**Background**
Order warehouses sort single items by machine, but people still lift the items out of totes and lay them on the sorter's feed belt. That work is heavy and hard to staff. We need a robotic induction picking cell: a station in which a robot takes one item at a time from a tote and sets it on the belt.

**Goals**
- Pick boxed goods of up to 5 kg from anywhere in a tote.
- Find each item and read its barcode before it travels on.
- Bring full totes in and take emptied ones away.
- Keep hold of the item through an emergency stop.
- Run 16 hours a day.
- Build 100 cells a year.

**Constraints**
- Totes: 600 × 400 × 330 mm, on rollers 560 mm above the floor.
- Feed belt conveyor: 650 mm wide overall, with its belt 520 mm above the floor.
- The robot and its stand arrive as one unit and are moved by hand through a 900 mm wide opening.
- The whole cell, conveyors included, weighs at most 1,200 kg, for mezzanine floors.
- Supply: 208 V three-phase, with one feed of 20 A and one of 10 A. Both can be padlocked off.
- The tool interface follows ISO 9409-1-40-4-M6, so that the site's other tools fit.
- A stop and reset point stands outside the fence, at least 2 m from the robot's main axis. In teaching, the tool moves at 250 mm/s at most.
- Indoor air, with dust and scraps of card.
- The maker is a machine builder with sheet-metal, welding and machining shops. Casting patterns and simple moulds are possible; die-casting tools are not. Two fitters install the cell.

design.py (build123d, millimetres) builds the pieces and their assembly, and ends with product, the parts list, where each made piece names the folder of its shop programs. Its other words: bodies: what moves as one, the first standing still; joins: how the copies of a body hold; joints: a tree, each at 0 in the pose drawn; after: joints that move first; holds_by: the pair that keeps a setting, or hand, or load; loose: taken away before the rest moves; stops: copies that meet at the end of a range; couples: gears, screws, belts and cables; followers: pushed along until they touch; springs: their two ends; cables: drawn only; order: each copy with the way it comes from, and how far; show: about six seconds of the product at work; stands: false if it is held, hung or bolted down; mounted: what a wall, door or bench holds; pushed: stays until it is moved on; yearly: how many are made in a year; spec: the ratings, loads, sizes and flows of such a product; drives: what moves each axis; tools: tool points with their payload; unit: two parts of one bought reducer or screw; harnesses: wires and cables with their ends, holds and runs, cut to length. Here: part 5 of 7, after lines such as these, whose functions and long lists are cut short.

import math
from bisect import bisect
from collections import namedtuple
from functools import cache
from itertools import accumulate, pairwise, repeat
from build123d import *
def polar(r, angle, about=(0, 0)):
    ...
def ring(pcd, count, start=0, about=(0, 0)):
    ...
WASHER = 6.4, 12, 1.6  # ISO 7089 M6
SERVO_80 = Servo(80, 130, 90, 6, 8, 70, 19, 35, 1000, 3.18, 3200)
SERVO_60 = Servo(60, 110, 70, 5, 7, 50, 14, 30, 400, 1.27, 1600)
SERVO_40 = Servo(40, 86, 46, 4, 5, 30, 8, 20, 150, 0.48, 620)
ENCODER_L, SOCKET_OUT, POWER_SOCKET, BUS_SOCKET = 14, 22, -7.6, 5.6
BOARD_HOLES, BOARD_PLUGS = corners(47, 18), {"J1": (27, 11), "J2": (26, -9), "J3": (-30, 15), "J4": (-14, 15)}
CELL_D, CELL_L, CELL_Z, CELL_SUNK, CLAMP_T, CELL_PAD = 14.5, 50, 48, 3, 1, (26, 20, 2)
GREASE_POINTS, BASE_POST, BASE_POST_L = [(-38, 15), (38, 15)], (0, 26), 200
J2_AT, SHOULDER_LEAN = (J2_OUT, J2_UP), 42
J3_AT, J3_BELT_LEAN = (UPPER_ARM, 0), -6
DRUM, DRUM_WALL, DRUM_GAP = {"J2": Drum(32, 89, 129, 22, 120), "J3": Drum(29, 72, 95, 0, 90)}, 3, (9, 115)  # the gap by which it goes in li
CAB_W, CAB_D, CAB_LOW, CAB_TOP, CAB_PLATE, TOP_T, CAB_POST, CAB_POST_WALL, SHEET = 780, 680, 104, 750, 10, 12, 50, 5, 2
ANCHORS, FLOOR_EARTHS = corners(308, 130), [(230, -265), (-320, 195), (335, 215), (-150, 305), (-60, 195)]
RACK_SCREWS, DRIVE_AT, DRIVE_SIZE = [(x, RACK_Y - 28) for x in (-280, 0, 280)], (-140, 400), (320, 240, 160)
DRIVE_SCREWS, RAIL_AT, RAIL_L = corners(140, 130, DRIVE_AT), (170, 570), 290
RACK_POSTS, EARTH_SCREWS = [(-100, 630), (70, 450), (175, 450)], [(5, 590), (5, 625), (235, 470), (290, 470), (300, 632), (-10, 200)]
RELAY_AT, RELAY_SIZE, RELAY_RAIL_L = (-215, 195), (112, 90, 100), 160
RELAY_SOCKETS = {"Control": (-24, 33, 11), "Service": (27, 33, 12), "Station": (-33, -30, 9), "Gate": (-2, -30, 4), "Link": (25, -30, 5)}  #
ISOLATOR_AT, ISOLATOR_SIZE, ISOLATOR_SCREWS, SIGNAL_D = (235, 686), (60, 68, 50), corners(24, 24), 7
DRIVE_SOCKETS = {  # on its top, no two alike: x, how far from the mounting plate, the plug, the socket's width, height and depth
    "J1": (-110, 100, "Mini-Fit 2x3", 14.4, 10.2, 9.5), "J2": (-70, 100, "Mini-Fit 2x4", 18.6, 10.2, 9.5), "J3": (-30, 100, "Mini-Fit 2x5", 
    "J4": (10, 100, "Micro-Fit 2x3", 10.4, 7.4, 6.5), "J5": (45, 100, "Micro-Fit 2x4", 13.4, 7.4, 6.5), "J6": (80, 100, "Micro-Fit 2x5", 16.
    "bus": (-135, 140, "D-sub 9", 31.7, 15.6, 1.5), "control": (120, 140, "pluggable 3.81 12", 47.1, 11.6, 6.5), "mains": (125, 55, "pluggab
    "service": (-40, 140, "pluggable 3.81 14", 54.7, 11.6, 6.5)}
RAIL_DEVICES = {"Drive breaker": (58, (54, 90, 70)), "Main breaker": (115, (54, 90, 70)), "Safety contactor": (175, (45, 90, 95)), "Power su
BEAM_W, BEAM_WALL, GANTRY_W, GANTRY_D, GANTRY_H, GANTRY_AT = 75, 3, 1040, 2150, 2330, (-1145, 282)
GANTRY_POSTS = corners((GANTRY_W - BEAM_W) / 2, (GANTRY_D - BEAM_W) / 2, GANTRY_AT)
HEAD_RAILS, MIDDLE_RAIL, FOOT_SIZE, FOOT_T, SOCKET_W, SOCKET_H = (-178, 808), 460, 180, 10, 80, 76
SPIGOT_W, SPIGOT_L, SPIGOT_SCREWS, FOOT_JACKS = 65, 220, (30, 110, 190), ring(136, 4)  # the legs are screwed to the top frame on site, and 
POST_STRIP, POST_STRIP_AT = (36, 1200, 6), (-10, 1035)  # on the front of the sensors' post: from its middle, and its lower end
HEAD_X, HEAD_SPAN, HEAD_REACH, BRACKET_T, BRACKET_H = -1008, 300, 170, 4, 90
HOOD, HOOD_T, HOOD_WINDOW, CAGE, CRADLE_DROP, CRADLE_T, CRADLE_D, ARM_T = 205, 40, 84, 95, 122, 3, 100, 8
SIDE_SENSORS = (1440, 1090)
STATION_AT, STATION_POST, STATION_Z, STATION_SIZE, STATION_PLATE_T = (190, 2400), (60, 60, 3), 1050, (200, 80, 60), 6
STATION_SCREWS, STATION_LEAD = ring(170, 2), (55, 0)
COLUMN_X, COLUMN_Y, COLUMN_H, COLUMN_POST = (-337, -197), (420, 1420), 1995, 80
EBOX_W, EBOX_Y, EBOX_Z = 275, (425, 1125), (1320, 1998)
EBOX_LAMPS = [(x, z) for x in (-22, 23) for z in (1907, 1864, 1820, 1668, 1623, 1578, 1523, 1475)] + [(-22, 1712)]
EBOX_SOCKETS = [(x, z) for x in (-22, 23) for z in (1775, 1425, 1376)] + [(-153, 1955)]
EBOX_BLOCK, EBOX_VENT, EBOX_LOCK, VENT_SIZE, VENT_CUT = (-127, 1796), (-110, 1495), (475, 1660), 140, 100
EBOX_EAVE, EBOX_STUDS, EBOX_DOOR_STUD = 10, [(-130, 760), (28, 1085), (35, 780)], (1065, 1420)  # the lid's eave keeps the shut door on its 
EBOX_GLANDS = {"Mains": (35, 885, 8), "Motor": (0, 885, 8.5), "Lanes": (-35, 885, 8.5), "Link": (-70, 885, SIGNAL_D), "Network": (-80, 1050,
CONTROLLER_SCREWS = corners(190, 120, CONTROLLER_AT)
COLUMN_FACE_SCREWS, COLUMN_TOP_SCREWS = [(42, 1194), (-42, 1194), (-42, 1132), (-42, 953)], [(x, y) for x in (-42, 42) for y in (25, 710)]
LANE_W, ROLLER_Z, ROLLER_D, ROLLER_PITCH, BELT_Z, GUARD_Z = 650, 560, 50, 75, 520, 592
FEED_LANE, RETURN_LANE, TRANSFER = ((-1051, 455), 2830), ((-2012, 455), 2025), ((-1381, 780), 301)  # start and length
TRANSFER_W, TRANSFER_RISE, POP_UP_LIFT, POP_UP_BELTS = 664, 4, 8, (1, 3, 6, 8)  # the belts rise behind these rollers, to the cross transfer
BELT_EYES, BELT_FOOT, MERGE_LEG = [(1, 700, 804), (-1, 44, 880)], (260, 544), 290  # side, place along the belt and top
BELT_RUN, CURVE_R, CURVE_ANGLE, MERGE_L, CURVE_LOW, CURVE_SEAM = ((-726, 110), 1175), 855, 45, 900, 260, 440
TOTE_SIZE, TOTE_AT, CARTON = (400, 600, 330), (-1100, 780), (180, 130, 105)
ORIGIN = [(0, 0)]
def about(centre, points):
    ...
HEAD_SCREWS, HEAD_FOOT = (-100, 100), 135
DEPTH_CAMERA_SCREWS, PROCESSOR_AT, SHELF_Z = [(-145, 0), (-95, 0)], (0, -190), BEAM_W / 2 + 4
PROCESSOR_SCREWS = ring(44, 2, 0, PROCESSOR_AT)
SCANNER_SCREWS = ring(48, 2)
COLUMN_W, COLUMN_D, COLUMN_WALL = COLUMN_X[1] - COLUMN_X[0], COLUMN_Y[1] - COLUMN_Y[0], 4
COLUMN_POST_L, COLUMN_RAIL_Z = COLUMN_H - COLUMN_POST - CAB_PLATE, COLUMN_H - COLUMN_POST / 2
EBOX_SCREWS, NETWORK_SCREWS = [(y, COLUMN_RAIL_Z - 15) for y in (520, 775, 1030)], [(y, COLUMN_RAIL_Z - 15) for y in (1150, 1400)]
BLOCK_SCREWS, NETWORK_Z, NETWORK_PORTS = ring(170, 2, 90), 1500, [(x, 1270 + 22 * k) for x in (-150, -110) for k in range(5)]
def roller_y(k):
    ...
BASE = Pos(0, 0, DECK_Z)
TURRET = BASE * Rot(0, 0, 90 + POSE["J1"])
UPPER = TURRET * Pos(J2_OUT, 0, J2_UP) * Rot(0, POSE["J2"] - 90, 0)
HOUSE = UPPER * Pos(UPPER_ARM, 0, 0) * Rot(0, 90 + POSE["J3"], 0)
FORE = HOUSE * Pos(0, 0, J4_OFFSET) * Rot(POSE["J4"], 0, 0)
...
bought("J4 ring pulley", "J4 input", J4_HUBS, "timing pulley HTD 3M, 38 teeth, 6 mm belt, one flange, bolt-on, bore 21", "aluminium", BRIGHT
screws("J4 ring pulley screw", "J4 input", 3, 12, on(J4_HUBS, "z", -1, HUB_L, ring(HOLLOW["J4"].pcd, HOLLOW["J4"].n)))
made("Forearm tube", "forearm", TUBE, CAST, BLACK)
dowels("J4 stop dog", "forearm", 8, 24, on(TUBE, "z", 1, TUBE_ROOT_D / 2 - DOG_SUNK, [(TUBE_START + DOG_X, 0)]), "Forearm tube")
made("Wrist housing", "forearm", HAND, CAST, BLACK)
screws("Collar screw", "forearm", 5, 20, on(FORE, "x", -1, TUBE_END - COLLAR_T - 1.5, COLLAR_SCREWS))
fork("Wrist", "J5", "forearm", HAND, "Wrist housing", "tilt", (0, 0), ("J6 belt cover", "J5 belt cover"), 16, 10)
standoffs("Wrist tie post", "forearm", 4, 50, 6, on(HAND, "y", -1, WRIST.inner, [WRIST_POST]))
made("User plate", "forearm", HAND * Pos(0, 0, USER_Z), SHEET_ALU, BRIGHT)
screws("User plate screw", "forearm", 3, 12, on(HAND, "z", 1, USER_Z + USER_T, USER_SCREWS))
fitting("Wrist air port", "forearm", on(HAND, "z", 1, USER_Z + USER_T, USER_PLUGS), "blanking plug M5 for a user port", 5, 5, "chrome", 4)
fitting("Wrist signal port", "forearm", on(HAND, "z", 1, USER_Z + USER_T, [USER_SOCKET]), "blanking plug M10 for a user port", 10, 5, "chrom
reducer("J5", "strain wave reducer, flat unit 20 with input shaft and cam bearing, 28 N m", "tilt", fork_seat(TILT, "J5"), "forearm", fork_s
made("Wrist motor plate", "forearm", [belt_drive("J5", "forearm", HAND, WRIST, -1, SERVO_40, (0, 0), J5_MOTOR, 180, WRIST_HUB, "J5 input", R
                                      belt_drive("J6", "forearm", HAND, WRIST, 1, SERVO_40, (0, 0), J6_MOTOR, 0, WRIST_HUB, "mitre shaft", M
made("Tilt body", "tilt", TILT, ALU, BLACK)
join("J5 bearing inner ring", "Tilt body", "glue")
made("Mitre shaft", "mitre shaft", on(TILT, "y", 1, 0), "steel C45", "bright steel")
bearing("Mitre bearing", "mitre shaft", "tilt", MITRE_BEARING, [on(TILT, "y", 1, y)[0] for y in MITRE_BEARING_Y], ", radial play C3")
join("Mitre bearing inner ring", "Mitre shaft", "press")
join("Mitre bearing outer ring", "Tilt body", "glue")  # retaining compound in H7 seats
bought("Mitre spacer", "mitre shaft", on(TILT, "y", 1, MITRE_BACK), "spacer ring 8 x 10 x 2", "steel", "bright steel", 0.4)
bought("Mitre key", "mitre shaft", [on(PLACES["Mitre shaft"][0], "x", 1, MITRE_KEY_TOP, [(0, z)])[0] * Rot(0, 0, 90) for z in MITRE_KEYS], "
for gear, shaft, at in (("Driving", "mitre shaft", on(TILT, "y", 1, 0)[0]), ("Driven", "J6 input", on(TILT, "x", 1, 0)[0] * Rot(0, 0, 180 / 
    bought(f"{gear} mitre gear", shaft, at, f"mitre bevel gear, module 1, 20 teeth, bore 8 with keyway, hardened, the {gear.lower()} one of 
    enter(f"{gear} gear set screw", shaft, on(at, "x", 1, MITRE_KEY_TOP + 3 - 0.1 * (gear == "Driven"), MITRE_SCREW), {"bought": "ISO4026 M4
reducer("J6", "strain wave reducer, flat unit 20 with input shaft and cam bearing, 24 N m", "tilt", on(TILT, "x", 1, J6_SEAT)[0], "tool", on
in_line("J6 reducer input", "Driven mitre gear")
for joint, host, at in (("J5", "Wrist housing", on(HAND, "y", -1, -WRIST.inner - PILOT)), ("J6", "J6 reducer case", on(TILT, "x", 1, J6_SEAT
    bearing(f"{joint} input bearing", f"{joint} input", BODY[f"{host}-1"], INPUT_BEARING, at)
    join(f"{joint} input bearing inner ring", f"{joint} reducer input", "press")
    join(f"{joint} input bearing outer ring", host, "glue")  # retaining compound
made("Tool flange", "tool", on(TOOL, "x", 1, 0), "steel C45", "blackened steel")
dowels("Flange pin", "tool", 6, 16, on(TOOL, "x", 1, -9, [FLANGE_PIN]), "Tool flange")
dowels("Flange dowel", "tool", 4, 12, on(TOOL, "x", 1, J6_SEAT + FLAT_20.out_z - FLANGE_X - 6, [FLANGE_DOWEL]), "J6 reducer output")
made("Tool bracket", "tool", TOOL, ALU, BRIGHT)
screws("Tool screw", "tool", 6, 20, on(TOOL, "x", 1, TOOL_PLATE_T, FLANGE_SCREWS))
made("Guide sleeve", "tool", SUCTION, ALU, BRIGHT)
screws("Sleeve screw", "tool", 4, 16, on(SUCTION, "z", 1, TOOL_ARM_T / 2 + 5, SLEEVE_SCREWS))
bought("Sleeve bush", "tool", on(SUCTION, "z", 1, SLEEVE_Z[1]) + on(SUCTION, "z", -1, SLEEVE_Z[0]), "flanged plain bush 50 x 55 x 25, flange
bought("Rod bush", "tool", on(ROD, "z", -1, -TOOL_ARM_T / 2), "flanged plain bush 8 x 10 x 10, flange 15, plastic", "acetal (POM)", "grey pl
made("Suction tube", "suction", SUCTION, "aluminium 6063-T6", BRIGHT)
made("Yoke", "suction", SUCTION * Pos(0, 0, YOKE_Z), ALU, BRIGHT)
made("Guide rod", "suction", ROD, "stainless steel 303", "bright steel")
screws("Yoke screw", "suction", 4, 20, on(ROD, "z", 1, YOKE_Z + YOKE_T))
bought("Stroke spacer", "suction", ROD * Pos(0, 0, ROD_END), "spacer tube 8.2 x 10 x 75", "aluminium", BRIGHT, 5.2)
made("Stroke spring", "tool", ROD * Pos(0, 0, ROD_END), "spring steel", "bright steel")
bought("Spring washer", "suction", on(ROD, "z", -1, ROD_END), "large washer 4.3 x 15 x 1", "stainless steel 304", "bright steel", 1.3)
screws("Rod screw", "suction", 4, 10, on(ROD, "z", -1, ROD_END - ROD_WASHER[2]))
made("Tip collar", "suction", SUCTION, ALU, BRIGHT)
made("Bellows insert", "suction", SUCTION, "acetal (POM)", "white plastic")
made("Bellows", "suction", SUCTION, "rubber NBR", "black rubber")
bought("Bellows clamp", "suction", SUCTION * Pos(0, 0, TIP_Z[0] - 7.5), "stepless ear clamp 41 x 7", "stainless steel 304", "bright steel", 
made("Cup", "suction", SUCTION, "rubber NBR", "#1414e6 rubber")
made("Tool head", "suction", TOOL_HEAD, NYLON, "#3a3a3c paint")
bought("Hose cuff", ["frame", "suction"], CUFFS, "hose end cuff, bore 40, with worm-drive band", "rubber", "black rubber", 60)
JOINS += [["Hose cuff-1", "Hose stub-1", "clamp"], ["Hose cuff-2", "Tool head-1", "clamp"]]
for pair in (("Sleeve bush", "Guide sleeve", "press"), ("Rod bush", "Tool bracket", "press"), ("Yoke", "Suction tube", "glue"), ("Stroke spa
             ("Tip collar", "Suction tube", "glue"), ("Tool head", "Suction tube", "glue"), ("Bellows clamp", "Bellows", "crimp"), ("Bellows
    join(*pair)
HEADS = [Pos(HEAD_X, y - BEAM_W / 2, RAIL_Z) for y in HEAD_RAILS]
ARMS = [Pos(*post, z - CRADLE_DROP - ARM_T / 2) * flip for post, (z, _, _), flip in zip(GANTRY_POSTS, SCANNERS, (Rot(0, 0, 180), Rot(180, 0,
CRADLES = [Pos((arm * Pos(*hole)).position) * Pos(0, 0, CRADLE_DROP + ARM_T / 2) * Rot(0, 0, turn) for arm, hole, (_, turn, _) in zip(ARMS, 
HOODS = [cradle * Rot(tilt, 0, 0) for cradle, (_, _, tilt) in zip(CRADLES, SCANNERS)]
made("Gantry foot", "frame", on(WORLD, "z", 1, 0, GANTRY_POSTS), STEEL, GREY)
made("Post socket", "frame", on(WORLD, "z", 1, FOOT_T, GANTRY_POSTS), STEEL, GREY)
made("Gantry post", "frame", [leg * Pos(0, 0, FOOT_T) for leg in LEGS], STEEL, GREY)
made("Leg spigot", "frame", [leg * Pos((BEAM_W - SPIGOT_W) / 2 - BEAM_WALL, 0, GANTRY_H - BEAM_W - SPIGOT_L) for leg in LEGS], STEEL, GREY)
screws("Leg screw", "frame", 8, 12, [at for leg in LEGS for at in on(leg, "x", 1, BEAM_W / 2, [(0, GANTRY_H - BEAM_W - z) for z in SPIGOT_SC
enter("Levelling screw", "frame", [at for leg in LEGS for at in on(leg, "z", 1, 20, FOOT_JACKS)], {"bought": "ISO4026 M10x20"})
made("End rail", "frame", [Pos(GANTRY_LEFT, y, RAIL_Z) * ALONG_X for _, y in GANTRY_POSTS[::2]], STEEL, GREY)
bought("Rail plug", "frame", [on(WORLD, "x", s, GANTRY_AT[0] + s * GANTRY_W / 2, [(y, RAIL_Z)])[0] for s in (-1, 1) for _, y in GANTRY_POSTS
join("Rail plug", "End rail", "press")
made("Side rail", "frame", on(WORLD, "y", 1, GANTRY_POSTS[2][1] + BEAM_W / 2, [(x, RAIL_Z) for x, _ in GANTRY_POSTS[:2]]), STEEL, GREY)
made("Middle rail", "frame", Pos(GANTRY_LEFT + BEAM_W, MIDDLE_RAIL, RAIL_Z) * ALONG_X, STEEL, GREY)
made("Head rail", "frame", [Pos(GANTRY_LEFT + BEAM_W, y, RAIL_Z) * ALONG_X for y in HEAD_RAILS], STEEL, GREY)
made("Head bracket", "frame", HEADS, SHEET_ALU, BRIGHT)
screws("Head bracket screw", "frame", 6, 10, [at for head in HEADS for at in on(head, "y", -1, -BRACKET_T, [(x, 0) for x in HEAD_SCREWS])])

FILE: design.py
bought("Depth camera", "frame", HEADS, "depth and colour camera with projector, PoE 20 W", "aluminium", "#77787a paint", 1900, threads=[t for s in (-1, 1) for t in cross_thread(6, "x", DEPTH_CAMERA_SCREWS, s * (HEAD_SPAN / 2 - BRACKET_T), s * (HEAD_SPAN / 2 - BRACKET_T - 14))])
screws("Depth camera screw", "frame", 6, 12, [at for s in (-1, 1) for head in HEADS for at in on(head, "x", s, s * HEAD_SPAN / 2, DEPTH_CAMERA_SCREWS)])
made("Head cover", "frame", HEADS, "ABS", "#a2a3a5 plastic")
enter("Head cover washer", "frame", [at for head in HEADS for at in on(head, "z", 1, SHELF_Z, ring(2 * HEAD_FOOT, 2, 0, (0, BEAM_W / 2)))], {"bought": "ISO7089 M6"})
screws("Head cover screw", "frame", 6, 12, [at * Pos(0, 0, WASHER[2]) for at in PLACES["Head cover washer"]])
bought("Image processor", "frame", HEADS, "image processor, PoE 8 W", "aluminium", "black paint", 350, threads=thread(4, PROCESSOR_SCREWS, SHELF_Z, SHELF_Z + 12))
screws("Image processor screw", "frame", 4, 12, [at for head in HEADS for at in on(head, "z", -1, BEAM_W / 2, PROCESSOR_SCREWS)])
made("Scanner arm", "frame", ARMS, STEEL, GREY)
made("Scanner cradle", "frame", CRADLES, SHEET_ALU, "#9a9795 paint")
screws("Cradle screw", "frame", 8, 12, [cradle * Pos(0, 0, CRADLE_T - CRADLE_DROP) for cradle in CRADLES])
made("Scanner hood", "frame", HOODS, "ABS", "#7f8082 plastic")
screws("Hood screw", "frame", 6, 16, [on(hood, "x", s, s * (HOOD / 2 + CRADLE_T))[0] for hood in HOODS for s in (-1, 1)])
enter("Hood washer", "frame", [on(hood, "x", -s, s * (HOOD / 2 - 3.94))[0] for hood in HOODS for s in (-1, 1)], {"bought": "ISO7089 M6"})
enter("Hood nut", "frame", [at * Pos(0, 0, WASHER[2]) for at in PLACES["Hood washer"]], {"bought": "ISO4032 M6"})
bought("Scanner", "frame", HOODS, "barcode reader with light, PoE 10 W", "aluminium", "black paint", 300, threads=cross_thread(4, "y", SCANNER_SCREWS, 4 - CAGE, 16 - CAGE))
screws("Scanner screw", "frame", 4, 12, [at for hood in HOODS for at in on(hood, "y", -1, -CAGE, SCANNER_SCREWS)])
bought("Side sensor", "frame", [Pos(*GANTRY_POSTS[1], z) for z in SIDE_SENSORS], "item sensor with post clip, PoE 3 W", "aluminium", "#a9aebb paint", 400)
made("Post strip", "frame", on(Pos(*GANTRY_POSTS[1]), "y", -1, -BEAM_W / 2, [POST_STRIP_AT]), STEEL, GREY)
for pair in (("Post socket", "Gantry foot"), ("Gantry post", "Gantry foot"), ("Scanner arm", "Gantry post")):  # MIG
    join(*pair, "weld")
JOINS += [[f"Leg spigot-{k + 1}", f"End rail-{k // 2 + 1}", "weld"] for k in range(4)]  # single-bevel groove welds, dressed flush with the spigots' sides
JOINS += [["Post strip-1", "Gantry post-2", "weld"]]  # stitched
JOINS += [[a, b, "weld"] for a in copies("Side rail") for b in copies("End rail", "Middle rail", "Head rail")]
JOINS += [[sensor, "Gantry post-2", "clamp"] for sensor in copies("Side sensor")]

# ---- Stop station
STATION = Pos(*STATION_AT, STATION_Z)
made("Station foot", "frame", Pos(*STATION_AT), STEEL, GREY)
made("Station post", "frame", Pos(*STATION_AT, FOOT_T), STEEL, GREY)
made("Station plate", "frame", STATION * Pos(0, 0, -STATION_PLATE_T), STEEL, GREY)
bought("Stop station", "frame", STATION, "control station, 24 V: latching stop button with two NC contacts, reset button, and key selector for automatic or teaching", "PC", "#e0c020 plastic", 480, threads=thread(5, STATION_SCREWS, 0, 14))
screws("Station screw", "frame", 5, 16, on(STATION, "z", -1, -STATION_PLATE_T, STATION_SCREWS))
join("Station post", "Station foot", "weld")  # MIG
join("Station plate", "Station post", "weld")

# ---- Column
COLUMN_POSTS = [(sum(COLUMN_X) / 2, COLUMN_Y[0] + COLUMN_POST / 2), (sum(COLUMN_X) / 2, COLUMN_Y[1] - COLUMN_POST / 2)]
COLUMN_TOP = [(sum(COLUMN_X) / 2, COLUMN_RAIL_Z)]
made("Column foot", "frame", on(WORLD, "z", 1, 0, COLUMN_POSTS), STEEL, GREY)
made("Column post", "frame", on(WORLD, "z", 1, CAB_PLATE, COLUMN_POSTS), STEEL, GREY)
made("Column gusset", "frame", [Pos(COLUMN_X[1], y - COLUMN_POST / 2 + 2 * COLUMN_WALL, CAB_PLATE) for _, y in COLUMN_POSTS], STEEL, GREY)
made("Column sheet", "frame", Pos(COLUMN_X[0] + 2 * COLUMN_WALL, sum(COLUMN_Y) / 2, 0), SHEET_STEEL, DOOR_GREY)
made("Column rail", "frame", on(WORLD, "y", 1, COLUMN_Y[0] + SHEET, COLUMN_TOP), STEEL, GREY)
made("Column cap", "frame", on(WORLD, "y", -1, COLUMN_Y[0] + SHEET, COLUMN_TOP) + on(WORLD, "y", 1, COLUMN_Y[1] - SHEET, COLUMN_TOP), SHEET_STEEL, GREY)
made("Box wrap", "frame", WORLD, SHEET_STEEL, PALE)
made("Box lid", "frame", Pos(0, 0, EBOX_Z[1] - SHEET), SHEET_STEEL, PALE)
made("Box floor", "frame", Pos(0, 0, EBOX_Z[0]), SHEET_STEEL, PALE)
made("Box door", "box door", BOX_SIDE, SHEET_STEEL, PALE)
screws("Box screw", "frame", 6, 8, on(WORLD, "x", 1, COLUMN_X[1] + SHEET, EBOX_SCREWS))
CONTROLLER, BOX_STUDS = on(WORLD, "x", 1, COLUMN_X[1] + SHEET)[0], on(WORLD, "z", 1, EBOX_Z[0], EBOX_STUDS) + on(BOX_SIDE, "z", -1, 0, [EBOX_DOOR_STUD])
bought("Conveyor controller", "frame", CONTROLLER, "conveyor controller with breaker, 208 V 1000 W: 24 V supply and bus for the motor rollers, inverter for the belt, two-channel safe stop, Ethernet, and an outlet fused at 6 A", "aluminium", "grey paint", 7000, threads=thread(5, CONTROLLER_SCREWS, 0, 12))
screws("Controller screw", "frame", 5, 10, on(CONTROLLER, "z", -1, -SHEET, CONTROLLER_SCREWS))
enter("Box earth stud", ["frame"] * 3 + ["box door"], BOX_STUDS, {"bought": "STUD M5x12"})
enter("Box earth nut", ["frame"] * 3 + ["box door"], [at * Pos(0, 0, SHEET) for at in BOX_STUDS], {"bought": "ISO4032 M5"})
JOINS += [[stud, sheet, "press"] for stud, sheet in zip(copies("Box earth stud"), ["Box floor-1"] * 3 + ["Box door-1"])]
BOX_GLANDS = {name: f"Box {name.lower()} gland-1" for name in EBOX_GLANDS} | {"Computer": "Box mains gland-2"}
for piece in dict.fromkeys(copy[:-2] for copy in BOX_GLANDS.values()):
    fitting(piece, "frame", on(WORLD, "z", -1, EBOX_Z[0], [EBOX_GLANDS[name][:2] for name, copy in BOX_GLANDS.items() if copy[:-2] == piece]), "cable gland M20 x 1.5", 20, 9, "chrome", 35, 1.5)
bought("Box gland nut", "frame", on(WORLD, "z", 1, EBOX_Z[0] + SHEET, [(x, y) for x, y, _ in EBOX_GLANDS.values()]), "lock nut M20 x 1.5", "brass", "chrome", 8, threads=thread(20, ORIGIN, 0, 5, False, 1.5))
bought("Box vent", "frame", BOX_FRONT * Pos(*EBOX_VENT), "snap-in louvred vent with filter mat, 140 x 140", "ABS", "#b0b3b1 plastic", 160)
enter("Column blanking screw", "frame", [at for x, y in COLUMN_POSTS for at in on(Pos(x, y), "y", -1, -COLUMN_POST / 2, COLUMN_FACE_SCREWS)] + on(Pos(COLUMN_POSTS[0][0], COLUMN_Y[0] + SHEET), "z", 1, COLUMN_H, COLUMN_TOP_SCREWS), {"bought": "ISO7380 M5x8"})
bought("Box port", "frame", on(BOX_FRONT, "z", 1, 0, EBOX_LAMPS), "push-in bulkhead port, 8 mm hole, green cap", "PA6", "#5fae62 plastic", 3)  # the ports stay capped until the site needs them
bought("Box socket", "frame", on(BOX_FRONT, "z", 1, 0, EBOX_SOCKETS), "push-in bulkhead port, 12 mm hole", "PA6", "#606264 plastic", 8)
bought("IO block", "frame", BOX_FRONT * Pos(*EBOX_BLOCK), "field distributor block, fourteen M12 ports", "PA6", "#e07a18 plastic", 400, threads=thread(4, BLOCK_SCREWS, 0, 12))
screws("IO block screw", "frame", 4, 10, on(BOX_FRONT, "z", -1, -SHEET, about(EBOX_BLOCK, BLOCK_SCREWS)))
bought("Network box", "frame", WORLD, "enclosure with PoE network switch", "steel", "#8a968f paint", 11000)
screws("Network box screw", "frame", 6, 10, on(WORLD, "x", 1, COLUMN_X[1] + 3, NETWORK_SCREWS))
bought("Vision cabinet", "frame", WORLD, "floor cabinet with vision computer", "steel", "#333436 paint", 45000)
for pair in (("Column post", "Column foot"), ("Column gusset", "Column foot"), ("Column gusset", "Column post"), ("Column post", "Column sheet"), ("Column post", "Column rail"), ("Column cap", "Column rail"), ("Box lid", "Box wrap"), ("Box floor", "Box wrap")):  # MIG
    join(*pair, "weld")
join("Box port", "Box wrap", "snap")
join("Box socket", "Box wrap", "snap")
join("Box vent", "Box wrap", "snap")

# ---- Conveyors, tote and goods. A tote comes down the feed lane to its end, is picked from, and leaves over the cross transfer and the return lane.
LANES, POP_UPS = {"Feed lane": FEED_LANE, "Return lane": RETURN_LANE}, ["feed pop-up", "return pop-up"]
for (lane, (start, length)), pop_up in zip(LANES.items(), POP_UPS):
    at, what = Pos(*start), f"roller conveyor {LANE_W} x {length} with motor rollers, photo eyes and a pop-up right-angle belt transfer"
    bought(lane, "frame", at, what, "steel", "#2b2c2f paint", 14 * length)
    bought(f"{lane} stand", "frame", at, what, "steel", GREY, 16000)
    bought(f"{lane} roller", "frame", [at * Pos(0, roller_y(k), ROLLER_Z - ROLLER_D / 2) for k in range((length - 10) // ROLLER_PITCH)], what, "steel", "#55585b paint", 1200)
    bought(f"{lane} pop-up", pop_up, at, what, "steel", "#3fa535 paint", 14000)
bought("Tote guide", "frame", Pos(*FEED_LANE[0]), PIECES["Feed lane"]["bought"], "steel", "#a5a6a8 paint", 6000)
CROSS, CROSS_NAME = Pos(*TRANSFER[0]) * Rot(0, 0, 90), f"roller conveyor {TRANSFER_W} x {TRANSFER[1]} with a motor roller, open at both ends"
bought("Cross transfer", "frame", CROSS, CROSS_NAME, "steel", "#2b2c2f paint", 14 * TRANSFER[1])
bought("Cross transfer stand", "frame", CROSS, CROSS_NAME, "steel", GREY, 7000)
bought("Cross transfer roller", "frame", [CROSS * Pos(0, ROLLER_PITCH * (k + 0.5), ROLLER_Z + TRANSFER_RISE - ROLLER_D / 2) for k in range(TRANSFER[1] // ROLLER_PITCH)], CROSS_NAME, "steel", "#55585b paint", 1200)
BELT_START = Pos(*BELT_RUN[0]) * Rot(0, 0, 90)
CURVE = BELT_START * Pos(0, BELT_RUN[1])
MERGE = CURVE * Pos(-CURVE_R, 0) * Rot(0, 0, CURVE_ANGLE) * Pos(CURVE_R, 5)
for part, at, finish, weight in (("Belt conveyor", BELT_START, "#36383b paint", 38000), ("Belt stand", BELT_START, GREY, 15000), ("Belt gearmotor", BELT_START, "#3c3d3e paint", 22000), ("Belt curve", CURVE, "#36383b paint", 30000)):
    bought(part, "frame", at, "belt conveyor 650 wide with 45 degree curve, its drive, and two photo eyes with their 24 V bus card", "steel", finish, weight)
bought("Belt eye", "frame", [BELT_START * Pos(s * LANE_W / 2, y, z) * Rot(0, 0, 90 - 90 * s) for s, y, z in BELT_EYES], PIECES["Belt conveyor"]["bought"], "steel", "#c4c8d6 paint", 350)
bought("Belt card", "frame", BELT_START, PIECES["Belt conveyor"]["bought"], "PC V0", "black plastic", 220)
bought("Merge conveyor", "frame", MERGE, "merge conveyor 650 wide on its stand, with 24 V 80 W drum motor, photo eye and bus card", "steel", "#a5a2a0 paint", 45000)
TOTE = Pos(*TOTE_AT, ROLLER_Z)
bought("Tote", "tote", TOTE, "tote 600 x 400 x 330", "PP", "#9c9d9f plastic", 2600, prop=True)
bought("Goods", "tote", [TOTE * Pos(s * 92, 0, 4) for s in (-1, 1)], "stack of toy cartons", "card", "#d8402a paint", 3000, prop=True)
bought("Carton", "frame", [Pos(-965, 5, BELT_Z), Pos(-1470, 162, BELT_Z)], "toy carton", "card", "#3fa535 paint", 400, prop=True)
join("Goods", "Tote", "rests")
join("Carton", "Belt conveyor", "rests")


# ======== Order of assembly
def put(names, toward, travel):
    names = [names] if isinstance(names, str) else names
    return [{"put": [c for n in names for c in (copies(n) if n in PLACES else [n])], "from": list(toward), "travel": travel}]


def first(*names):
    return [{"put": [c for n in names for c in (copies(n) if n in PLACES else [n])]}]


def fit(*names, travel=None, back=False):
    """Each copy comes in along its own z."""
    steps = []
    for name in names:
        size, ways = PIECES[name].get("bought", ""), {}
        for copy, at in zip(copies(name), PLACES[name]):
            ways.setdefault(tuple(way(at, 0, 0, -1 if back else 1)), []).append(copy)
        for toward, group in ways.items():
            steps += put(group, toward, travel or (int(size.rpartition("x")[2]) + 4 if size.startswith("ISO") else 35))
    return steps


def round_a_corner(copy, *moves):
    """Moves, each a way and a length, from its place outward."""
    return [{"put": [copy], "path": [[round(length * v, 3) for v in toward] for toward, length in moves]}]


def aside(name, steps, toward, travel):
    return [{"group": name, "steps": steps}] + put("@" + name, toward, travel)


def motor_of(joint):
    return [name for part in ("motor", "rotor", "brake", "encoder", "motor seal") if (name := f"{joint} {part}") in PLACES]


def motor_screws(joint):
    """They come in from the side, along the motor's corners."""
    at, name = PLACES[f"{joint} motor"][0], f"{joint} motor screw"
    return [step for copy, corner in zip(copies(name), ring(2, 4, 45)) for step in round_a_corner(copy, (way(at, *DOWN), 20), (way(at, *corner, 0), 30))]


def reducer_in(joint):
    return put([f"{joint} reducer {part}" for part in ("case", "output", "input")], way(PLACES[f"{joint} reducer case"][0], 0, 0, 1), 80) + fit(f"{joint} case screw")


def belt_drive_in(joint, plate):
    """The plate's screws stay slack until the driven pulley has slid into the belt."""
    out = way(PLACES[f"{joint} motor"][0], 0, 0, 1)
    steps = first(*motor_of(joint)) + put(plate, out, 40) + motor_screws(joint) + put(f"{joint} motor pulley", out, 45) + fit(f"{joint} motor pulley set screw")
    driven = aside(f"{joint} pulley set", first(f"{joint} driven pulley") + fit(f"{joint} driven pulley set screw"), out, 45)
    return aside(f"{joint} motor set", steps, out, 170) + fit(f"{joint} plate screw") + put(f"{joint} belt", out, 45) + driven


def rings(name):
    return [f"{name} bearing inner ring", f"{name} bearing outer ring"]


def stop_in(joint):
    return aside(f"{joint} stop", first(f"{joint} stop pin") + fit(f"{joint} stop buffer"), way(PLACES[f"{joint} stop pin"][0], *UP), 20) + fit(f"{joint} stop screw")


def support_on(name, joint, frame, more):
    steps = first(f"{name} support") + put(rings(joint), way(frame, 0, -1, 0), 20) + more
    return fit(f"{name} dowel") + aside(f"{name} support set", steps, way(frame, 0, 1, 0), 80) + fit(f"{name} support screw")


def door_on(k):
    hinges = [f"Hinge {half}-{2 * k - n}" for n in (1, 0) for half in ("pin", "ring", "socket")]
    return put(f"Lock catch-{k}", way(LOCKS[k - 1], 0, 0, -1), 20) + put(DOORS[k - 1].capitalize(), way(LOCKS[k - 1], 0, 0, 1), 30) + put(hinges, way(LOCKS[k - 1], 0, 0, 1), 30)


def gantry_leg(k):
    """It is welded and coated by itself."""
    steps = first(f"Gantry foot-{k}") + put(f"Gantry post-{k}", UP, 30) + put(f"Post socket-{k}", UP, GANTRY_H) + put(f"Scanner arm-{k}", SOUTH if k < 3 else NORTH, 30) + put("Post strip", SOUTH, 20) * (k == 2)
    return [{"group": f"leg {k}", "steps": steps}] + round_a_corner(f"@leg {k}", (UP, 15), (EAST, 60), (UP, 700))


def onto_anchors(name, lift):
    """In by the cabinet's open side, and for the far two round the blower."""
    return [step for copy, (x, y) in zip(copies(name), ANCHORS) for step in round_a_corner(copy, (UP, lift), *[(SOUTH, y + 200)] * (x < 0), (EAST, CAB_W / 2 + 60 - x))]


def isolator_in(k):
    return put(f"Isolator-{k}", SOUTH, 35) + put(f"Isolator handle-{k}", NORTH, 35) + put(copies("Isolator screw")[4 * k - 4:4 * k], NORTH, 20)


def lock_in(k):
    return [step for part, side in (("barrel", 1), ("nut", -1), ("plug", -1)) for step in put(f"Lock {part}-{k}", way(LOCKS[k - 1], 0, 0, side), 30)]


UP, DOWN, EAST, WEST, NORTH, SOUTH = (0, 0, 1), (0, 0, -1), (1, 0, 0), (-1, 0, 0), (0, 1, 0), (0, -1, 0)
FORWARD, BACKWARD, TILT_NEAR, TILT_FAR, TOOL_UP, TOOL_DOWN = way(HOUSE, 1, 0, 0), way(HOUSE, -1, 0, 0), way(TILT, 0, 1, 0), way(TILT, 0, -1, 0), way(TOOL, 0, 0, 1), way(TOOL, 0, 0, -1)
MITRE_RINGS = [[f"Mitre bearing {which} ring-{k}" for which in ("inner", "outer")] for k in (1, 2)]
ARM_STEPS = (  # the arm is built, wired and tested on a bench, and goes onto the cabinet whole
    first("Base") + fit("Base dowel", "Base blanking screw", "Base plug") + reducer_in("J1") + fit("J1 stop ring")
    + aside("turret", first("Turret") + fit("J1 seal", "Grease outlet plug"), UP, 40) + fit("J1 output screw") + fit("Centre gear", travel=190, back=True) + fit("Centre gear screw")
    + aside("gear case", first("Gear case") + fit("Cable tube", "Grease plug", "Gear case dowel"), DOWN, 260) + fit("Gear case screw") + fit("Grease nipple", travel=55)
    + aside("J1 motor set", first(*motor_of("J1")) + fit("J1 motor O-ring", "Pinion"), DOWN, 190) + fit("J1 motor screw")
    + aside("upper arm", first("Upper arm") + reducer_in("J2"), SOUTH, 220) + fit("J2 output screw")
    + support_on("Shoulder", "J2", TURRET, stop_in("J2") + fit("Shoulder tie post")) + fit("J2 liner", travel=60) + belt_drive_in("J2", "J2 motor plate")
    + aside("elbow housing", first("Elbow housing") + reducer_in("J3") + fit("Nose dowel"), SOUTH, 180) + fit("J3 output screw")
    + support_on("Elbow", "J3", UPPER, stop_in("J3") + fit("Elbow tie post", "Hose post")) + fit("J3 liner", travel=50) + belt_drive_in("J3", "J3 motor plate")
    + aside("J4 drive", first("J4 nose") + fit("J4 stop pin") + reducer_in("J4") + fit("J4 ring pulley", back=True) + fit("J4 ring pulley screw") + put("J4 belt", BACKWARD, 20) + fit("J4 spacer")
            + aside("J4 motor set", first(*motor_of("J4")) + fit("J4 motor plate") + motor_screws("J4") + fit("J4 motor pulley", "J4 motor pulley set screw") + fit("J4 liner", travel=100, back=True) + fit("J4 tie post"), BACKWARD, 100)
            + fit("J4 plate screw"), FORWARD, 170) + fit("Nose screw")
    + put("Forearm tube", FORWARD, 40) + fit("J4 output screw", "J4 stop dog")
    + aside("wrist", first("Wrist housing")
            + aside("tilt", first("Tilt body") + aside("mitre shaft", first("Mitre shaft") + put(MITRE_RINGS[1], TILT_FAR, 45), TILT_NEAR, 45) + put(MITRE_RINGS[0], TILT_FAR, 70)  # both bearings are pressed on by their inner rings
                    + put("Mitre spacer", TILT_FAR, 70) + round_a_corner("Mitre key-1", (way(PLACES["Mitre key"][0], *UP), 4), (TILT_FAR, 70)) + put("Mitre key-2", way(PLACES["Mitre key"][1], *UP), 10) + put("Driving mitre gear", TILT_FAR, 70) + fit("Driving gear set screw", travel=70)
                    + aside("J6 reducer set", first("J6 reducer case", "J6 reducer output", "J6 reducer input") + put(rings("J6 input"), way(TILT, -1, 0, 0), 20) + fit("Driven mitre gear", back=True) + fit("Driven gear set screw"), way(TILT, 1, 0, 0), 65) + fit("J6 case screw")
                    + fit("Flange dowel", "Tool flange", "J6 output screw", "Flange pin") + reducer_in("J5"), TILT_NEAR, 110) + fit("J5 output screw") + put(rings("J5 input"), TILT_FAR, 30)
            + support_on("Wrist", "J5", HAND, fit("Wrist tie post")) + belt_drive_in("J5", "Wrist motor plate-1") + belt_drive_in("J6", "Wrist motor plate-2")
            + fit("User plate", "User plate screw", "Wrist air port", "Wrist signal port"), FORWARD, 30) + [step for screw in copies("Collar screw") for step in put(screw, BACKWARD, 24)]
    + aside("connector plate", first("Connector plate") + fit("Base port", "Base vent", "Base cable port", "Board post", "Encoder board", "Board screw") + put("Battery-1", NORTH, 30) + put("Battery-2", NORTH, 30) + aside("battery clamp", first("Battery clamp") + fit("Battery pad"), NORTH, 30) + fit("Battery clamp screw"), SOUTH, 50)
    + fit("Connector plate screw")
    + [step for cover, toward in (("Shoulder cable cover", SOUTH), ("Shoulder belt cover", NORTH), ("Elbow cable cover", SOUTH), ("Elbow belt cover", NORTH), ("Elbow cap", BACKWARD), ("J6 belt cover", TILT_NEAR), ("J5 belt cover", TILT_FAR))
       for step in put(cover, toward, 30) + fit(f"{cover} screw")]
)
ORDER = (
    first("Floor plate") + put("Cabinet post", UP, 30) + put("Front frame", SOUTH, 40) + put("Side frame", WEST, 40) + put("Deck plate", UP, 30)
    + door_on(1) + door_on(2) + fit("Tie bridge") + put("Earth stud-1", SOUTH, 15) + put("Earth stud-2", WEST, 15)  # the cabinet is coated here
    + lock_in(1) + lock_in(2) + put("Earth nut-1", NORTH, 15) + put("Earth nut-2", EAST, 15)
    + aside("screen", first("Screen housing") + fit("Screen insert", travel=12) + fit("Touch panel", travel=70, back=True) + fit("Touch panel screw", "Screen post", "Stop button", "Button nut"), SOUTH, 30)
    + fit("Door rail", "Door bumper", "Door screw", "Flush pull")
    + put("Caster", DOWN, 20) + fit("Filter fan", travel=80) + fit("Floor gland", "Floor gland nut") + fit("Top plate", "Top screw", "Lifting cap")
    + fit("Blower buffer") + put("Exhaust elbow", UP, 30) + put("Blower", EAST, 450) + fit("Blower screw")
    + aside("electrics", first("Mounting plate") + fit("Drive unit", "Drive screw", "DIN rail", "Relay rail", "Rail screw", "Cabinet tie post", *RAIL_DEVICES) + put(copies("Earth screw")[:len(EARTH_SCREWS)], SOUTH, 12), NORTH, 260)
    + fit("Mounting plate screw") + round_a_corner("Safety relay-1", (SOUTH, 435), (EAST, CAB_W)) + [step for screw in copies("Earth screw")[len(EARTH_SCREWS):] for step in put(screw, UP, 12)]
    + fit("Mounting disc", "Disc screw")
    + aside("arm", ARM_STEPS, UP, 110) + fit("Base washer", travel=10) + fit("Base bolt") + fit("Base tie post", travel=BASE_POST_L + 15)
    + aside("rear panel", first("Rear panel") + put("Earth stud-4", NORTH, 15) + put("Earth nut-4", SOUTH, 15) + fit("Mains gland", "Data gland") + put(copies("Gland nut")[:2], SOUTH, 35) + isolator_in(1), NORTH, 70) + fit("Rear panel screw")
    + put(["Floor anchor-1", "Floor anchor-4"], EAST, 160) + put(["Floor anchor-2", "Floor anchor-3"], WEST, 160)  # on site, with the right panel off: it is the cabinet that rolls
    + put(["Anchor spacer-1", "Anchor spacer-4"], EAST, 160) + put(["Anchor spacer-2", "Anchor spacer-3"], WEST, 160) + onto_anchors("Anchor washer", 30) + onto_anchors("Anchor bolt", 90)
    + put("Blower hose", WEST, 40) + aside("right panel", first("Right panel") + put("Earth stud-3", EAST, 15) + put("Earth nut-3", WEST, 15) + fit("Hose stub") + fit("Inlet filter", "Release valve", "Check valve", back=True) + fit("Vacuum sensor")
                                           + fit("Brake release", back=True) + fit("Brake release screw", "Pendant socket") + put("Gland nut-3", WEST, 35), EAST, 370) + fit("Right panel screw")
    + aside("hose plate", first("Hose plate") + put("Hose plate lip", SOUTH, 10) + fit("Hose lip screw", "Hose ring", "Keeper post"), SOUTH, 20) + fit("Hose plate screw") + put("Hose keeper", SOUTH, 20) + fit("Keeper screw", "Hose protector")
    + aside("tool bracket", first("Tool bracket") + fit("Rod bush"), way(TOOL, 1, 0, 0), 20) + fit("Tool screw") + put("Guide sleeve", TOOL_UP, 190) + fit("Sleeve screw", "Sleeve bush")
    + aside("suction tube", first("Tip collar") + put("Bellows insert", TOOL_UP, 60) + put("Suction tube", TOOL_UP, 20) + aside("bellows", first("Bellows") + put("Bellows clamp", TOOL_UP, 15), TOOL_DOWN, 45)
            + put("Cup", TOOL_DOWN, 15), TOOL_DOWN, 310) + put("Yoke", TOOL_UP, 100)
    + aside("guide rod", first("Guide rod") + put("Stroke spacer", TOOL_DOWN, 80) + put("Spring washer", TOOL_DOWN, 10) + fit("Rod screw") + put("Stroke spring", TOOL_UP, 200), TOOL_DOWN, 60) + fit("Yoke screw")
    + put("Tool head", TOOL_UP, 35) + fit("Hose cuff", travel=45)
    + put(["Feed lane", "Feed lane stand", "Feed lane roller", "Feed lane pop-up", "Tote guide"], UP, 100) + put(["Cross transfer", "Cross transfer stand", "Cross transfer roller"], UP, 640)
    + put(["Return lane", "Return lane stand", "Return lane roller", "Return lane pop-up"], WEST, 100) + put(["Belt conveyor", "Belt stand", "Belt gearmotor", "Belt curve", "Belt eye", "Belt card"], SOUTH, 700) + put("Merge conveyor", UP, 100)
    + [step for k in range(1, 5) for step in gantry_leg(k)] + fit("Levelling screw")
    + aside("top frame", first("End rail") + put("Side rail", UP, 90) + put(["Middle rail", "Head rail"], UP, 90) + put("Leg spigot", DOWN, 20) + fit("Rail plug"), UP, SPIGOT_L + 20) + fit("Leg screw")
    + fit("Column foot", "Column post") + put("Column gusset", EAST, 30) + put("Column sheet", WEST, 30) + put("Column rail", UP, 30) + fit("Column cap", "Column blanking screw")
    + aside("electrical box", first("Box wrap") + put("Box floor", DOWN, 20) + put("Box lid", UP, 20) + put("Lock catch-3", EAST, 30) + put(["Hinge pin-5", "Hinge pin-6"], NORTH, 20) + put(copies("Box earth stud")[:3], DOWN, 15)
            + put(copies("Box earth nut")[:3], UP, 15) + isolator_in(2) + put(BOX_GLANDS.values(), DOWN, 35) + fit("Box gland nut") + fit("Conveyor controller", travel=300) + fit("Controller screw"), EAST, 30) + fit("Box screw", "IO block", "IO block screw")
    + fit("Box port", "Box socket", "Box vent") + put(["Hinge ring-5", "Hinge ring-6"], UP, 25)
    + [{"group": "box door", "steps": first("Box door") + put(["Hinge socket-5", "Hinge socket-6"], NORTH, 20) + put("Box earth stud-4", EAST, 15) + put("Box earth nut-4", WEST, 15)},
       {"put": ["@box door"], "turn": {"at": point(HINGES[2], 0, 0, 0), "axis": UP, "angle": 120}, "path": [[0, 0, 30], [40, 0, 0]]}] + lock_in(3)  # the lock is fitted with the door open
    + put("Network box", EAST, 30) + fit("Network box screw") + put("Vision cabinet", EAST, 400)
    + put("Head bracket", SOUTH, 30) + fit("Head bracket screw", "Head cover") + fit("Head cover washer", travel=10) + fit("Head cover screw") + put("Image processor", UP, 70) + fit("Image processor screw") + put("Depth camera", DOWN, 90) + fit("Depth camera screw")
    + fit("Scanner cradle", "Cradle screw") + [step for copy, toward in zip(copies("Scanner hood"), (WEST, EAST, EAST, WEST)) for step in round_a_corner(copy, (UP, 150), (toward, 200))] + fit("Hood screw")
    + [step for name in ("Hood washer", "Hood nut") for k, (copy, at) in enumerate(zip(copies(name), PLACES[name]))
       for step in round_a_corner(copy, (way(at, *UP), 14), (way(HOODS[k // 2], *SOUTH), 40), (UP, 150))]
    + [step for copy, hood in zip(copies("Scanner"), HOODS) for step in put(copy, way(hood, 0, 1, 0), 220)] + fit("Scanner screw") + put("Side sensor", EAST, 80)
    + aside("station post", first("Station foot") + fit("Station post", "Station plate"), UP, 30) + fit("Stop station", "Station screw")
    + aside("tote", first("Tote") + put("Goods", UP, 340), NORTH, 2900) + put("Carton-1", WEST, 250) + put("Carton-2", UP, 100)
)


# ======== Wiring
def plug(copy, by, frame, at, out, row, **more):
    return {"on": copy, "by": by, "at": point(frame, *at), "out": way(frame, *out), "row": way(frame, *row), **more}


def tie(copy, frame, at, along):
    return {**({"tie": copy} if copy else {}), "at": point(frame, *at), "along": way(frame, *along)}


def led(frame, *points):
    return [point(frame, *p) for p in points]


def drive_plug(name):
    x, z, by, *_ = DRIVE_SOCKETS[name]
    return plug("Drive unit-1", by, DRIVE, (x, DRIVE_SIZE[1] / 2, z), NORTH, EAST)


MOTORS = {"J1": (SERVO_80, 18, 4.6), "J2": (SERVO_80, 18, 4.6), "J3": (SERVO_60, 22, 2.5), "J4": (SERVO_40, 24, 1.4), "J5": (SERVO_40, 24, 1.4), "J6": (SERVO_40, 24, 1.4)}  # AWG and amps
BUS = [("+5V", "red 0.34 mm2", 0.45), ("GND", "black 0.34 mm2", 0.45), ("D+", "blue", 0.02), ("D-", "violet", 0.02), ("VBAT", "orange", 0.01), ("SCREEN", "bare", 0)]
BUS_CABLE = {"kind": "5x0.25 screened twisted-pair robot cable", "d": 3.8}  # thin-walled; its supply pair is heavier than the other cores


def motor_plug(joint, by, y):
    return plug(f"{joint} encoder-1", by, PLACES[f"{joint} motor"][0], (SOCKET_OUT, y, ENCODER_L / 2 - MOTORS[joint][0].length), EAST, NORTH, keyed="axis label")


def motor_plugs(*joints):
    return {j: motor_plug(j, "Micro-Fit 2x3", POWER_SOCKET) for j in joints} | {f"{j} bus": motor_plug(j, "DF11 2x6", BUS_SOCKET) for j in joints}


def motor_wires(joint, a, b):
    """a and b: an end, and how many of its pins come before this motor's."""
    _, awg, amps = MOTORS[joint]
    return [[f"{joint} {net}", *(f"{end}.{before + pin}" for end, before in (a, b)), f"AWG{awg if pin < 5 else 26} PTFE flex {colour}", load]
            for pin, (net, colour, load) in enumerate((("U", "red", amps), ("V", "white", amps), ("W", "black", amps), ("PE", "green-yellow", 0), ("brake +", "yellow", 0.4), ("brake -", "brown", 0.4)), 1)]


def bus_link(a, b, encoders):
    """The bus goes from encoder to encoder, in at pins 1 to 6 and out at 7 to 12. The drive unit earths its screen and ends it with 120 ohms, as a switch does in J6's encoder."""
    return {**BUS_CABLE, "from": a, "to": b, "cores": [[net, str(pin + 6 * (a.split()[0] in MOTORS)), str(pin), colour, round(amps * encoders / 6, 3)] for pin, (net, colour, amps) in enumerate(BUS, 1)]}


def board_feed(a, b):
    return {**BUS_CABLE, "from": a, "to": b, "cores": [[net, str(pin), str(pin), colour, min(amps, 0.15)] for pin, (net, colour, amps) in enumerate([("+24V", BUS[0][1], 0.15), *BUS[1:4], BUS[5]], 1)]}


def halves(pairs, body, frame, out, row, other):
    """One half of each inline plug pair."""
    return {name: {"by": by, "body": body, "at": point(frame, *at), "out": way(frame, *out), "row": way(frame, *row), "mates": f"{other}.{name}"} for name, (by, at) in pairs.items()}


def wound(frame, axis_at, start, end, radii, levels):
    """A clockwise spiral round a fork's axis."""
    steps = round((start - end) / 45)
    blend = lambda pair, k: pair[0] + (pair[1] - pair[0]) * k / steps
    return [point(frame, x, blend(levels, k), z) for k in range(steps + 1) for x, z in [polar(blend(radii, k), blend((start, end), k), axis_at)]]


def on_drum(joint, frame, bundle):
    drum = DRUM[joint]
    (x, z), (along_x, along_z) = polar(drum.r + bundle / 2 + 0.3, drum.tie), polar(1, drum.tie - 90)
    return tie(f"{joint} liner-1", frame, (x, drum.tie_y, z), (along_x, 0, along_z))


# The arm unplugs under the deck, and the wrist behind the elbow cap. No two pairs in one place are alike, and the wrist's pass the J4 liner
DECK_PAIRS = {"big motors": ("Mini-Fit 2x9", (-58, 108, 648)), "small motors": ("Micro-Fit 2x9", (-58, 108, 666)), "board pair": ("Nano-Fit 2x3", (-58, 108, 682))}
ELBOW_PAIRS = {"pair J5": ("Micro-Fit 2x3", (-64, -4, -4)), "pair J6": ("Nano-Fit 2x3", (-64, 24, -4)), "bus pair": ("DF11 2x3", (-64, 10, -4))}
DECK_PINS = {j: (("big motors", "small motors")[k // 3], 6 * (k % 3)) for k, j in enumerate(MOTORS)}
DRIVE_CABLES = {
    "name": "Drive cables", "after": "Base tie post-1",
    "ends": {f"{j} drive": drive_plug(j) for j in (*MOTORS, "bus")} | halves(DECK_PAIRS, "frame", WORLD, NORTH, EAST, "Arm"),
    "holds": {"cabinet": tie("Cabinet tie post-1", WORLD, (-88, 180, 630), UP)},
    "runs": [*({"via": [f"{j} drive", length, "cabinet"], "cover": "sleeve"} for j, length in zip((*MOTORS, "bus"), (215, 175, 140, 115, 105, 115, 240))),
             *(["cabinet", length, [-76, 162, z + 8], pair] for (pair, (_, (_, _, z))), length in zip(DECK_PAIRS.items(), (90, 105, 120)))],
    "wires": [wire for j in MOTORS for wire in motor_wires(j, (f"{j} drive", 0), DECK_PINS[j])],
    "cables": [board_feed("bus drive", "board pair")],
}
# J1 and J4 twist the harness over half a metre along their axes. At J2 and J3 it lies round a drum like a clock spring, greased, and only bends
ARM_HARNESS = {
    "name": "Arm", "after": "Collar screw-6",
    "ends": {**halves(DECK_PAIRS, "frame", WORLD, SOUTH, EAST, "Drive cables"), "bus in": {"board": "Encoder board-1", "ref": "J1"}, "bus out": {"board": "Encoder board-1", "ref": "J2"},
             **motor_plugs("J1", "J2", "J3", "J4"), **halves(ELBOW_PAIRS, "elbow", HOUSE, DOWN, NORTH, "Wrist")},
    "holds": {"base": tie("Base tie post-1", BASE, (0, 15, -56), UP) | {"after": "Base tie post-1"}, "board": tie(None, BASE, (45, -110, 70), UP),
              "shoulder": tie("Shoulder tie post-1", TURRET, (32.5, 100, 403), (3, 0, 5)), "J2 in": tie("Shoulder tie post-2", TURRET, (48, 101, 488), (2, 0, 5)), "J2 drum": on_drum("J2", UPPER, 8),
              "window": tie(None, UPPER, (412, 82, 16), (6, 0, 1)), "upper arm": tie("Elbow tie post-1", UPPER, (450, 82, 22), EAST),
              "J3 in": tie("Elbow tie post-2", UPPER, (535, 80, 50.5), (8, 0, 1)), "J3 drum": on_drum("J3", HOUSE, 7.3),
              "bore": tie(None, HOUSE, (0, 40, 0), SOUTH), "elbow": tie(None, HOUSE, (-16, 12, -40), (-1, 0, -1))},
    "runs": [*([pair, 145, [-24, 46, 652], "base"] for pair in DECK_PAIRS),
             {"via": ["base", 215, *led(BASE, (25, 5, -10), (48, -25, 50), (48, -60, 40)), "J1"], "cover": "sleeve"}, ["base", 275, *led(BASE, (25, 12, -10), (50, -5, 55), (55, -40, 60), (50, -51, 28)), "J1 bus"],
             {"via": ["base", 285, *led(BASE, (28, 20, -10), (62, 0, 60), (66, -50, 55), (55, -90, 42)), "board"], "cover": "sleeve"},
             ["board", 90, *led(BASE, (36, -120, 118)), "bus in"], ["board", 95, *led(BASE, (40, -118, 105)), "bus out"],
             {"via": ["base", 520, *led(BASE, (0, 5, 40), (0, 2, 135), (0, 0, 225)), *led(TURRET, (0, 28, 266), (0, 66, 296), (8, 98, 350)), "shoulder", 90, "J2 in",
                      410, *wound(TURRET, J2_AT, 130, -235, (56, 42), (102, 119)), "J2 drum",
                      640, *led(UPPER, (31, 119, -8), (14, 113, -18), (-3, 96, -8), (0, 60, 0), (45, 25, 10), (200, 18, 12), (315, 24, 6), (346, 48, 5), (375, 78, 8)), "window", 39, "upper arm", 92, "J3 in",
                      425, *wound(UPPER, J3_AT, 90, -445, (43, 35), (80, 90)), "J3 drum",
                      92, *led(HOUSE, (23, 90, -18), (3, 87, -18), (-5, 68, -4)), "bore", 60, *led(HOUSE, (-2, 18, -14)), "elbow"], "cover": "braid"},
             ["shoulder", 195, *led(TURRET, (32, 104, 430), (0, 104, 430), (-36, 88, 398), (-54, 55, 380)), "J2"],
             ["shoulder", 215, *led(TURRET, (34, 106, 436), (0, 108, 445), (-36, 88, 412), (-54, 62, 385)), "J2 bus"],
             {"via": ["upper arm", 210, *led(UPPER, (470, 84, 36), (450, 84, 50), (385, 82, 42), (350, 66, 34), (343, 46, 28)), "J3"], "cover": "sleeve"},
             ["window", 142, *led(UPPER, (372, 80, 20), (340, 70, 22), (331, 48, 22)), "J3 bus"],
             ["bore", 65, *led(HOUSE, (2, 20, 12), (10, 7, 18)), "J4"], ["bore", 185, *led(HOUSE, (-2, 20, 18), (4, 22, 50), (30, 24, 52), (30, 17, 28)), "J4 bus"],
             *(["elbow", 85, point(HOUSE, -44, y, -48), pair] for pair, (_, (_, y, _)) in ELBOW_PAIRS.items())],
    "wires": [wire for j in MOTORS for wire in motor_wires(j, DECK_PINS[j], (f"pair {j}" if f"pair {j}" in ELBOW_PAIRS else j, 0))],
    "cables": [board_feed("board pair", "bus in")] + [bus_link(a, b, 6 - k) for k, (a, b) in enumerate(pairwise(("bus out", "J1 bus", "J2 bus", "J3 bus", "J4 bus", "bus pair")))],
}
WRIST_HARNESS = {  # it is tied into the wrist on the bench, through the empty motor windows, and its plugs go up the forearm as the wrist goes on
    "name": "Wrist", "after": "Wrist support screw-4",
    "ends": halves(ELBOW_PAIRS, "elbow", HOUSE, UP, NORTH, "Arm") | motor_plugs("J5", "J6"),
    "holds": {"elbow": tie("J4 tie post-1", HOUSE, (-18, 0, 30.5), EAST) | {"after": "Collar screw-6"}, "wrist": tie("Wrist tie post-1", HAND, (-240, 0, 20.5), (2, 0, 1)), "fork": tie(None, HAND, (-188, 0, 30), EAST)},
    "runs": [*([pair, 70, point(HOUSE, -54, y * 0.7, 26), "elbow"] for pair, (_, (_, y, _)) in ELBOW_PAIRS.items()),
             {"via": ["elbow", 472, *led(FORE, (95, 0, 2), (182, 0, 0), (370, 0, 0)), "wrist", 54, *led(HAND, (-212, 0, 30)), "fork"], "cover": "braid"},
             ["fork", 90, *led(HAND, (-155, 12, 22), (-153, 29, 5)), "J5"], ["fork", 122, *led(HAND, (-158, -2, 26), (-140, 12, 18), (-148, 31, 9)), "J5 bus"],
             ["fork", 85, *led(HAND, (-162, -10, 22), (-160, -28, 5)), "J6"], ["fork", 75, *led(HAND, (-168, -12, 24), (-158, -26, 12)), "J6 bus"]],
    "wires": [wire for j in ("J5", "J6") for wire in motor_wires(j, (f"pair {j}", 0), (j, 0))],
    "cables": [bus_link("bus pair", "J5 bus", 2), bus_link("J5 bus", "J6 bus", 1)],
}
CELL_LEADS = [{"name": f"Cell {k}", "after": "Battery clamp screw-1",
               "ends": {"cell": plug(f"Battery-{k}", "lead", at, (0, 0, CELL_L / 2), UP, EAST, pitch=3), "board": {"board": "Encoder board-1", "ref": f"J{k + 2}", "keyed": "label"}},
               "runs": [["cell", 70, point(BOARD, BOARD_PLUGS[f"J{k + 2}"][0] + 4, 30, 22), "board"]],
               "wires": [[f"CELL{k}", "cell.1", "board.1", "AWG26 red", 0.01], ["GND", "cell.2", "board.2", "AWG26 black", 0.01]]} for k, at in enumerate(PLACES["Battery"], 1)]


def clip(copy, at, along):
    """An adhesive tie base."""
    return {"by": "tape", "on": copy, "at": list(at), "along": list(along)}


def terminals(device, side, y, pitch):
    x, (_, h, _) = RAIL_DEVICES[device]
    return plug(f"{device}-1", "ferrule", WORLD, (x, y, RAIL_AT[1] + side * h / 2), (0, 0, side), EAST, pitch=pitch)


def earth(k, out):
    return {"on": f"Earth screw-{k}", "by": "ring M5", "at": point(PLACES["Earth screw"][k - 1], 0, 0, 0), "out": out, "row": way(PLACES["Earth screw"][k - 1], *UP)}


def phases(net, a, b, size, amps, count=3):
    return [[f"{net}{k}", f"{a}.{k}", f"{b}.{k}", f"{size} {colour}", amps] for k, colour in enumerate(("brown", "black", "grey")[:count], 1)]


def pair(a, b, amps, pin=1):
    return [[net, f"{a}.{pin + k}", f"{b}.{k + 1}", f"AWG18 flex {colour}", amps] for k, (net, colour) in enumerate((("+24V", "blue"), ("GND", "white")))]


def isolator(k, z):
    return plug(f"Isolator-{k}", "ferrule", ISOLATORS[k - 1], (0, z, -ISOLATOR_SIZE[2]), DOWN, WEST, pitch=16)


def relay_plug(name):
    x, z, poles = RELAY_SOCKETS[name]
    return plug("Safety relay-1", f"pluggable 3.81 {poles}", PLACES["Safety relay"][0], (x, z, RELAY_SIZE[2]), UP, EAST, fitted_in_place=True)

def cores(*rows):
    """Pin to like pin."""
    return [[net, str(pin), str(pin), colour, amps] for pin, (net, colour, amps) in enumerate(rows, 1)]


def three_phase(net, amps):
    return cores(*((f"{net}{k}", colour, amps) for k, colour in enumerate(("brown", "black", "grey"), 1)), ("PE", "green-yellow", 0))


CHANNELS = "TEST A", "A", "TEST B", "B"  # of a two-channel safety switch
DRIVE_AMPS, BLOWER_AMPS, SUPPLY_AMPS = 9.3, 7.5, 1  # in each phase, at the rated power
MAINS_AMPS = DRIVE_AMPS + BLOWER_AMPS + SUPPLY_AMPS
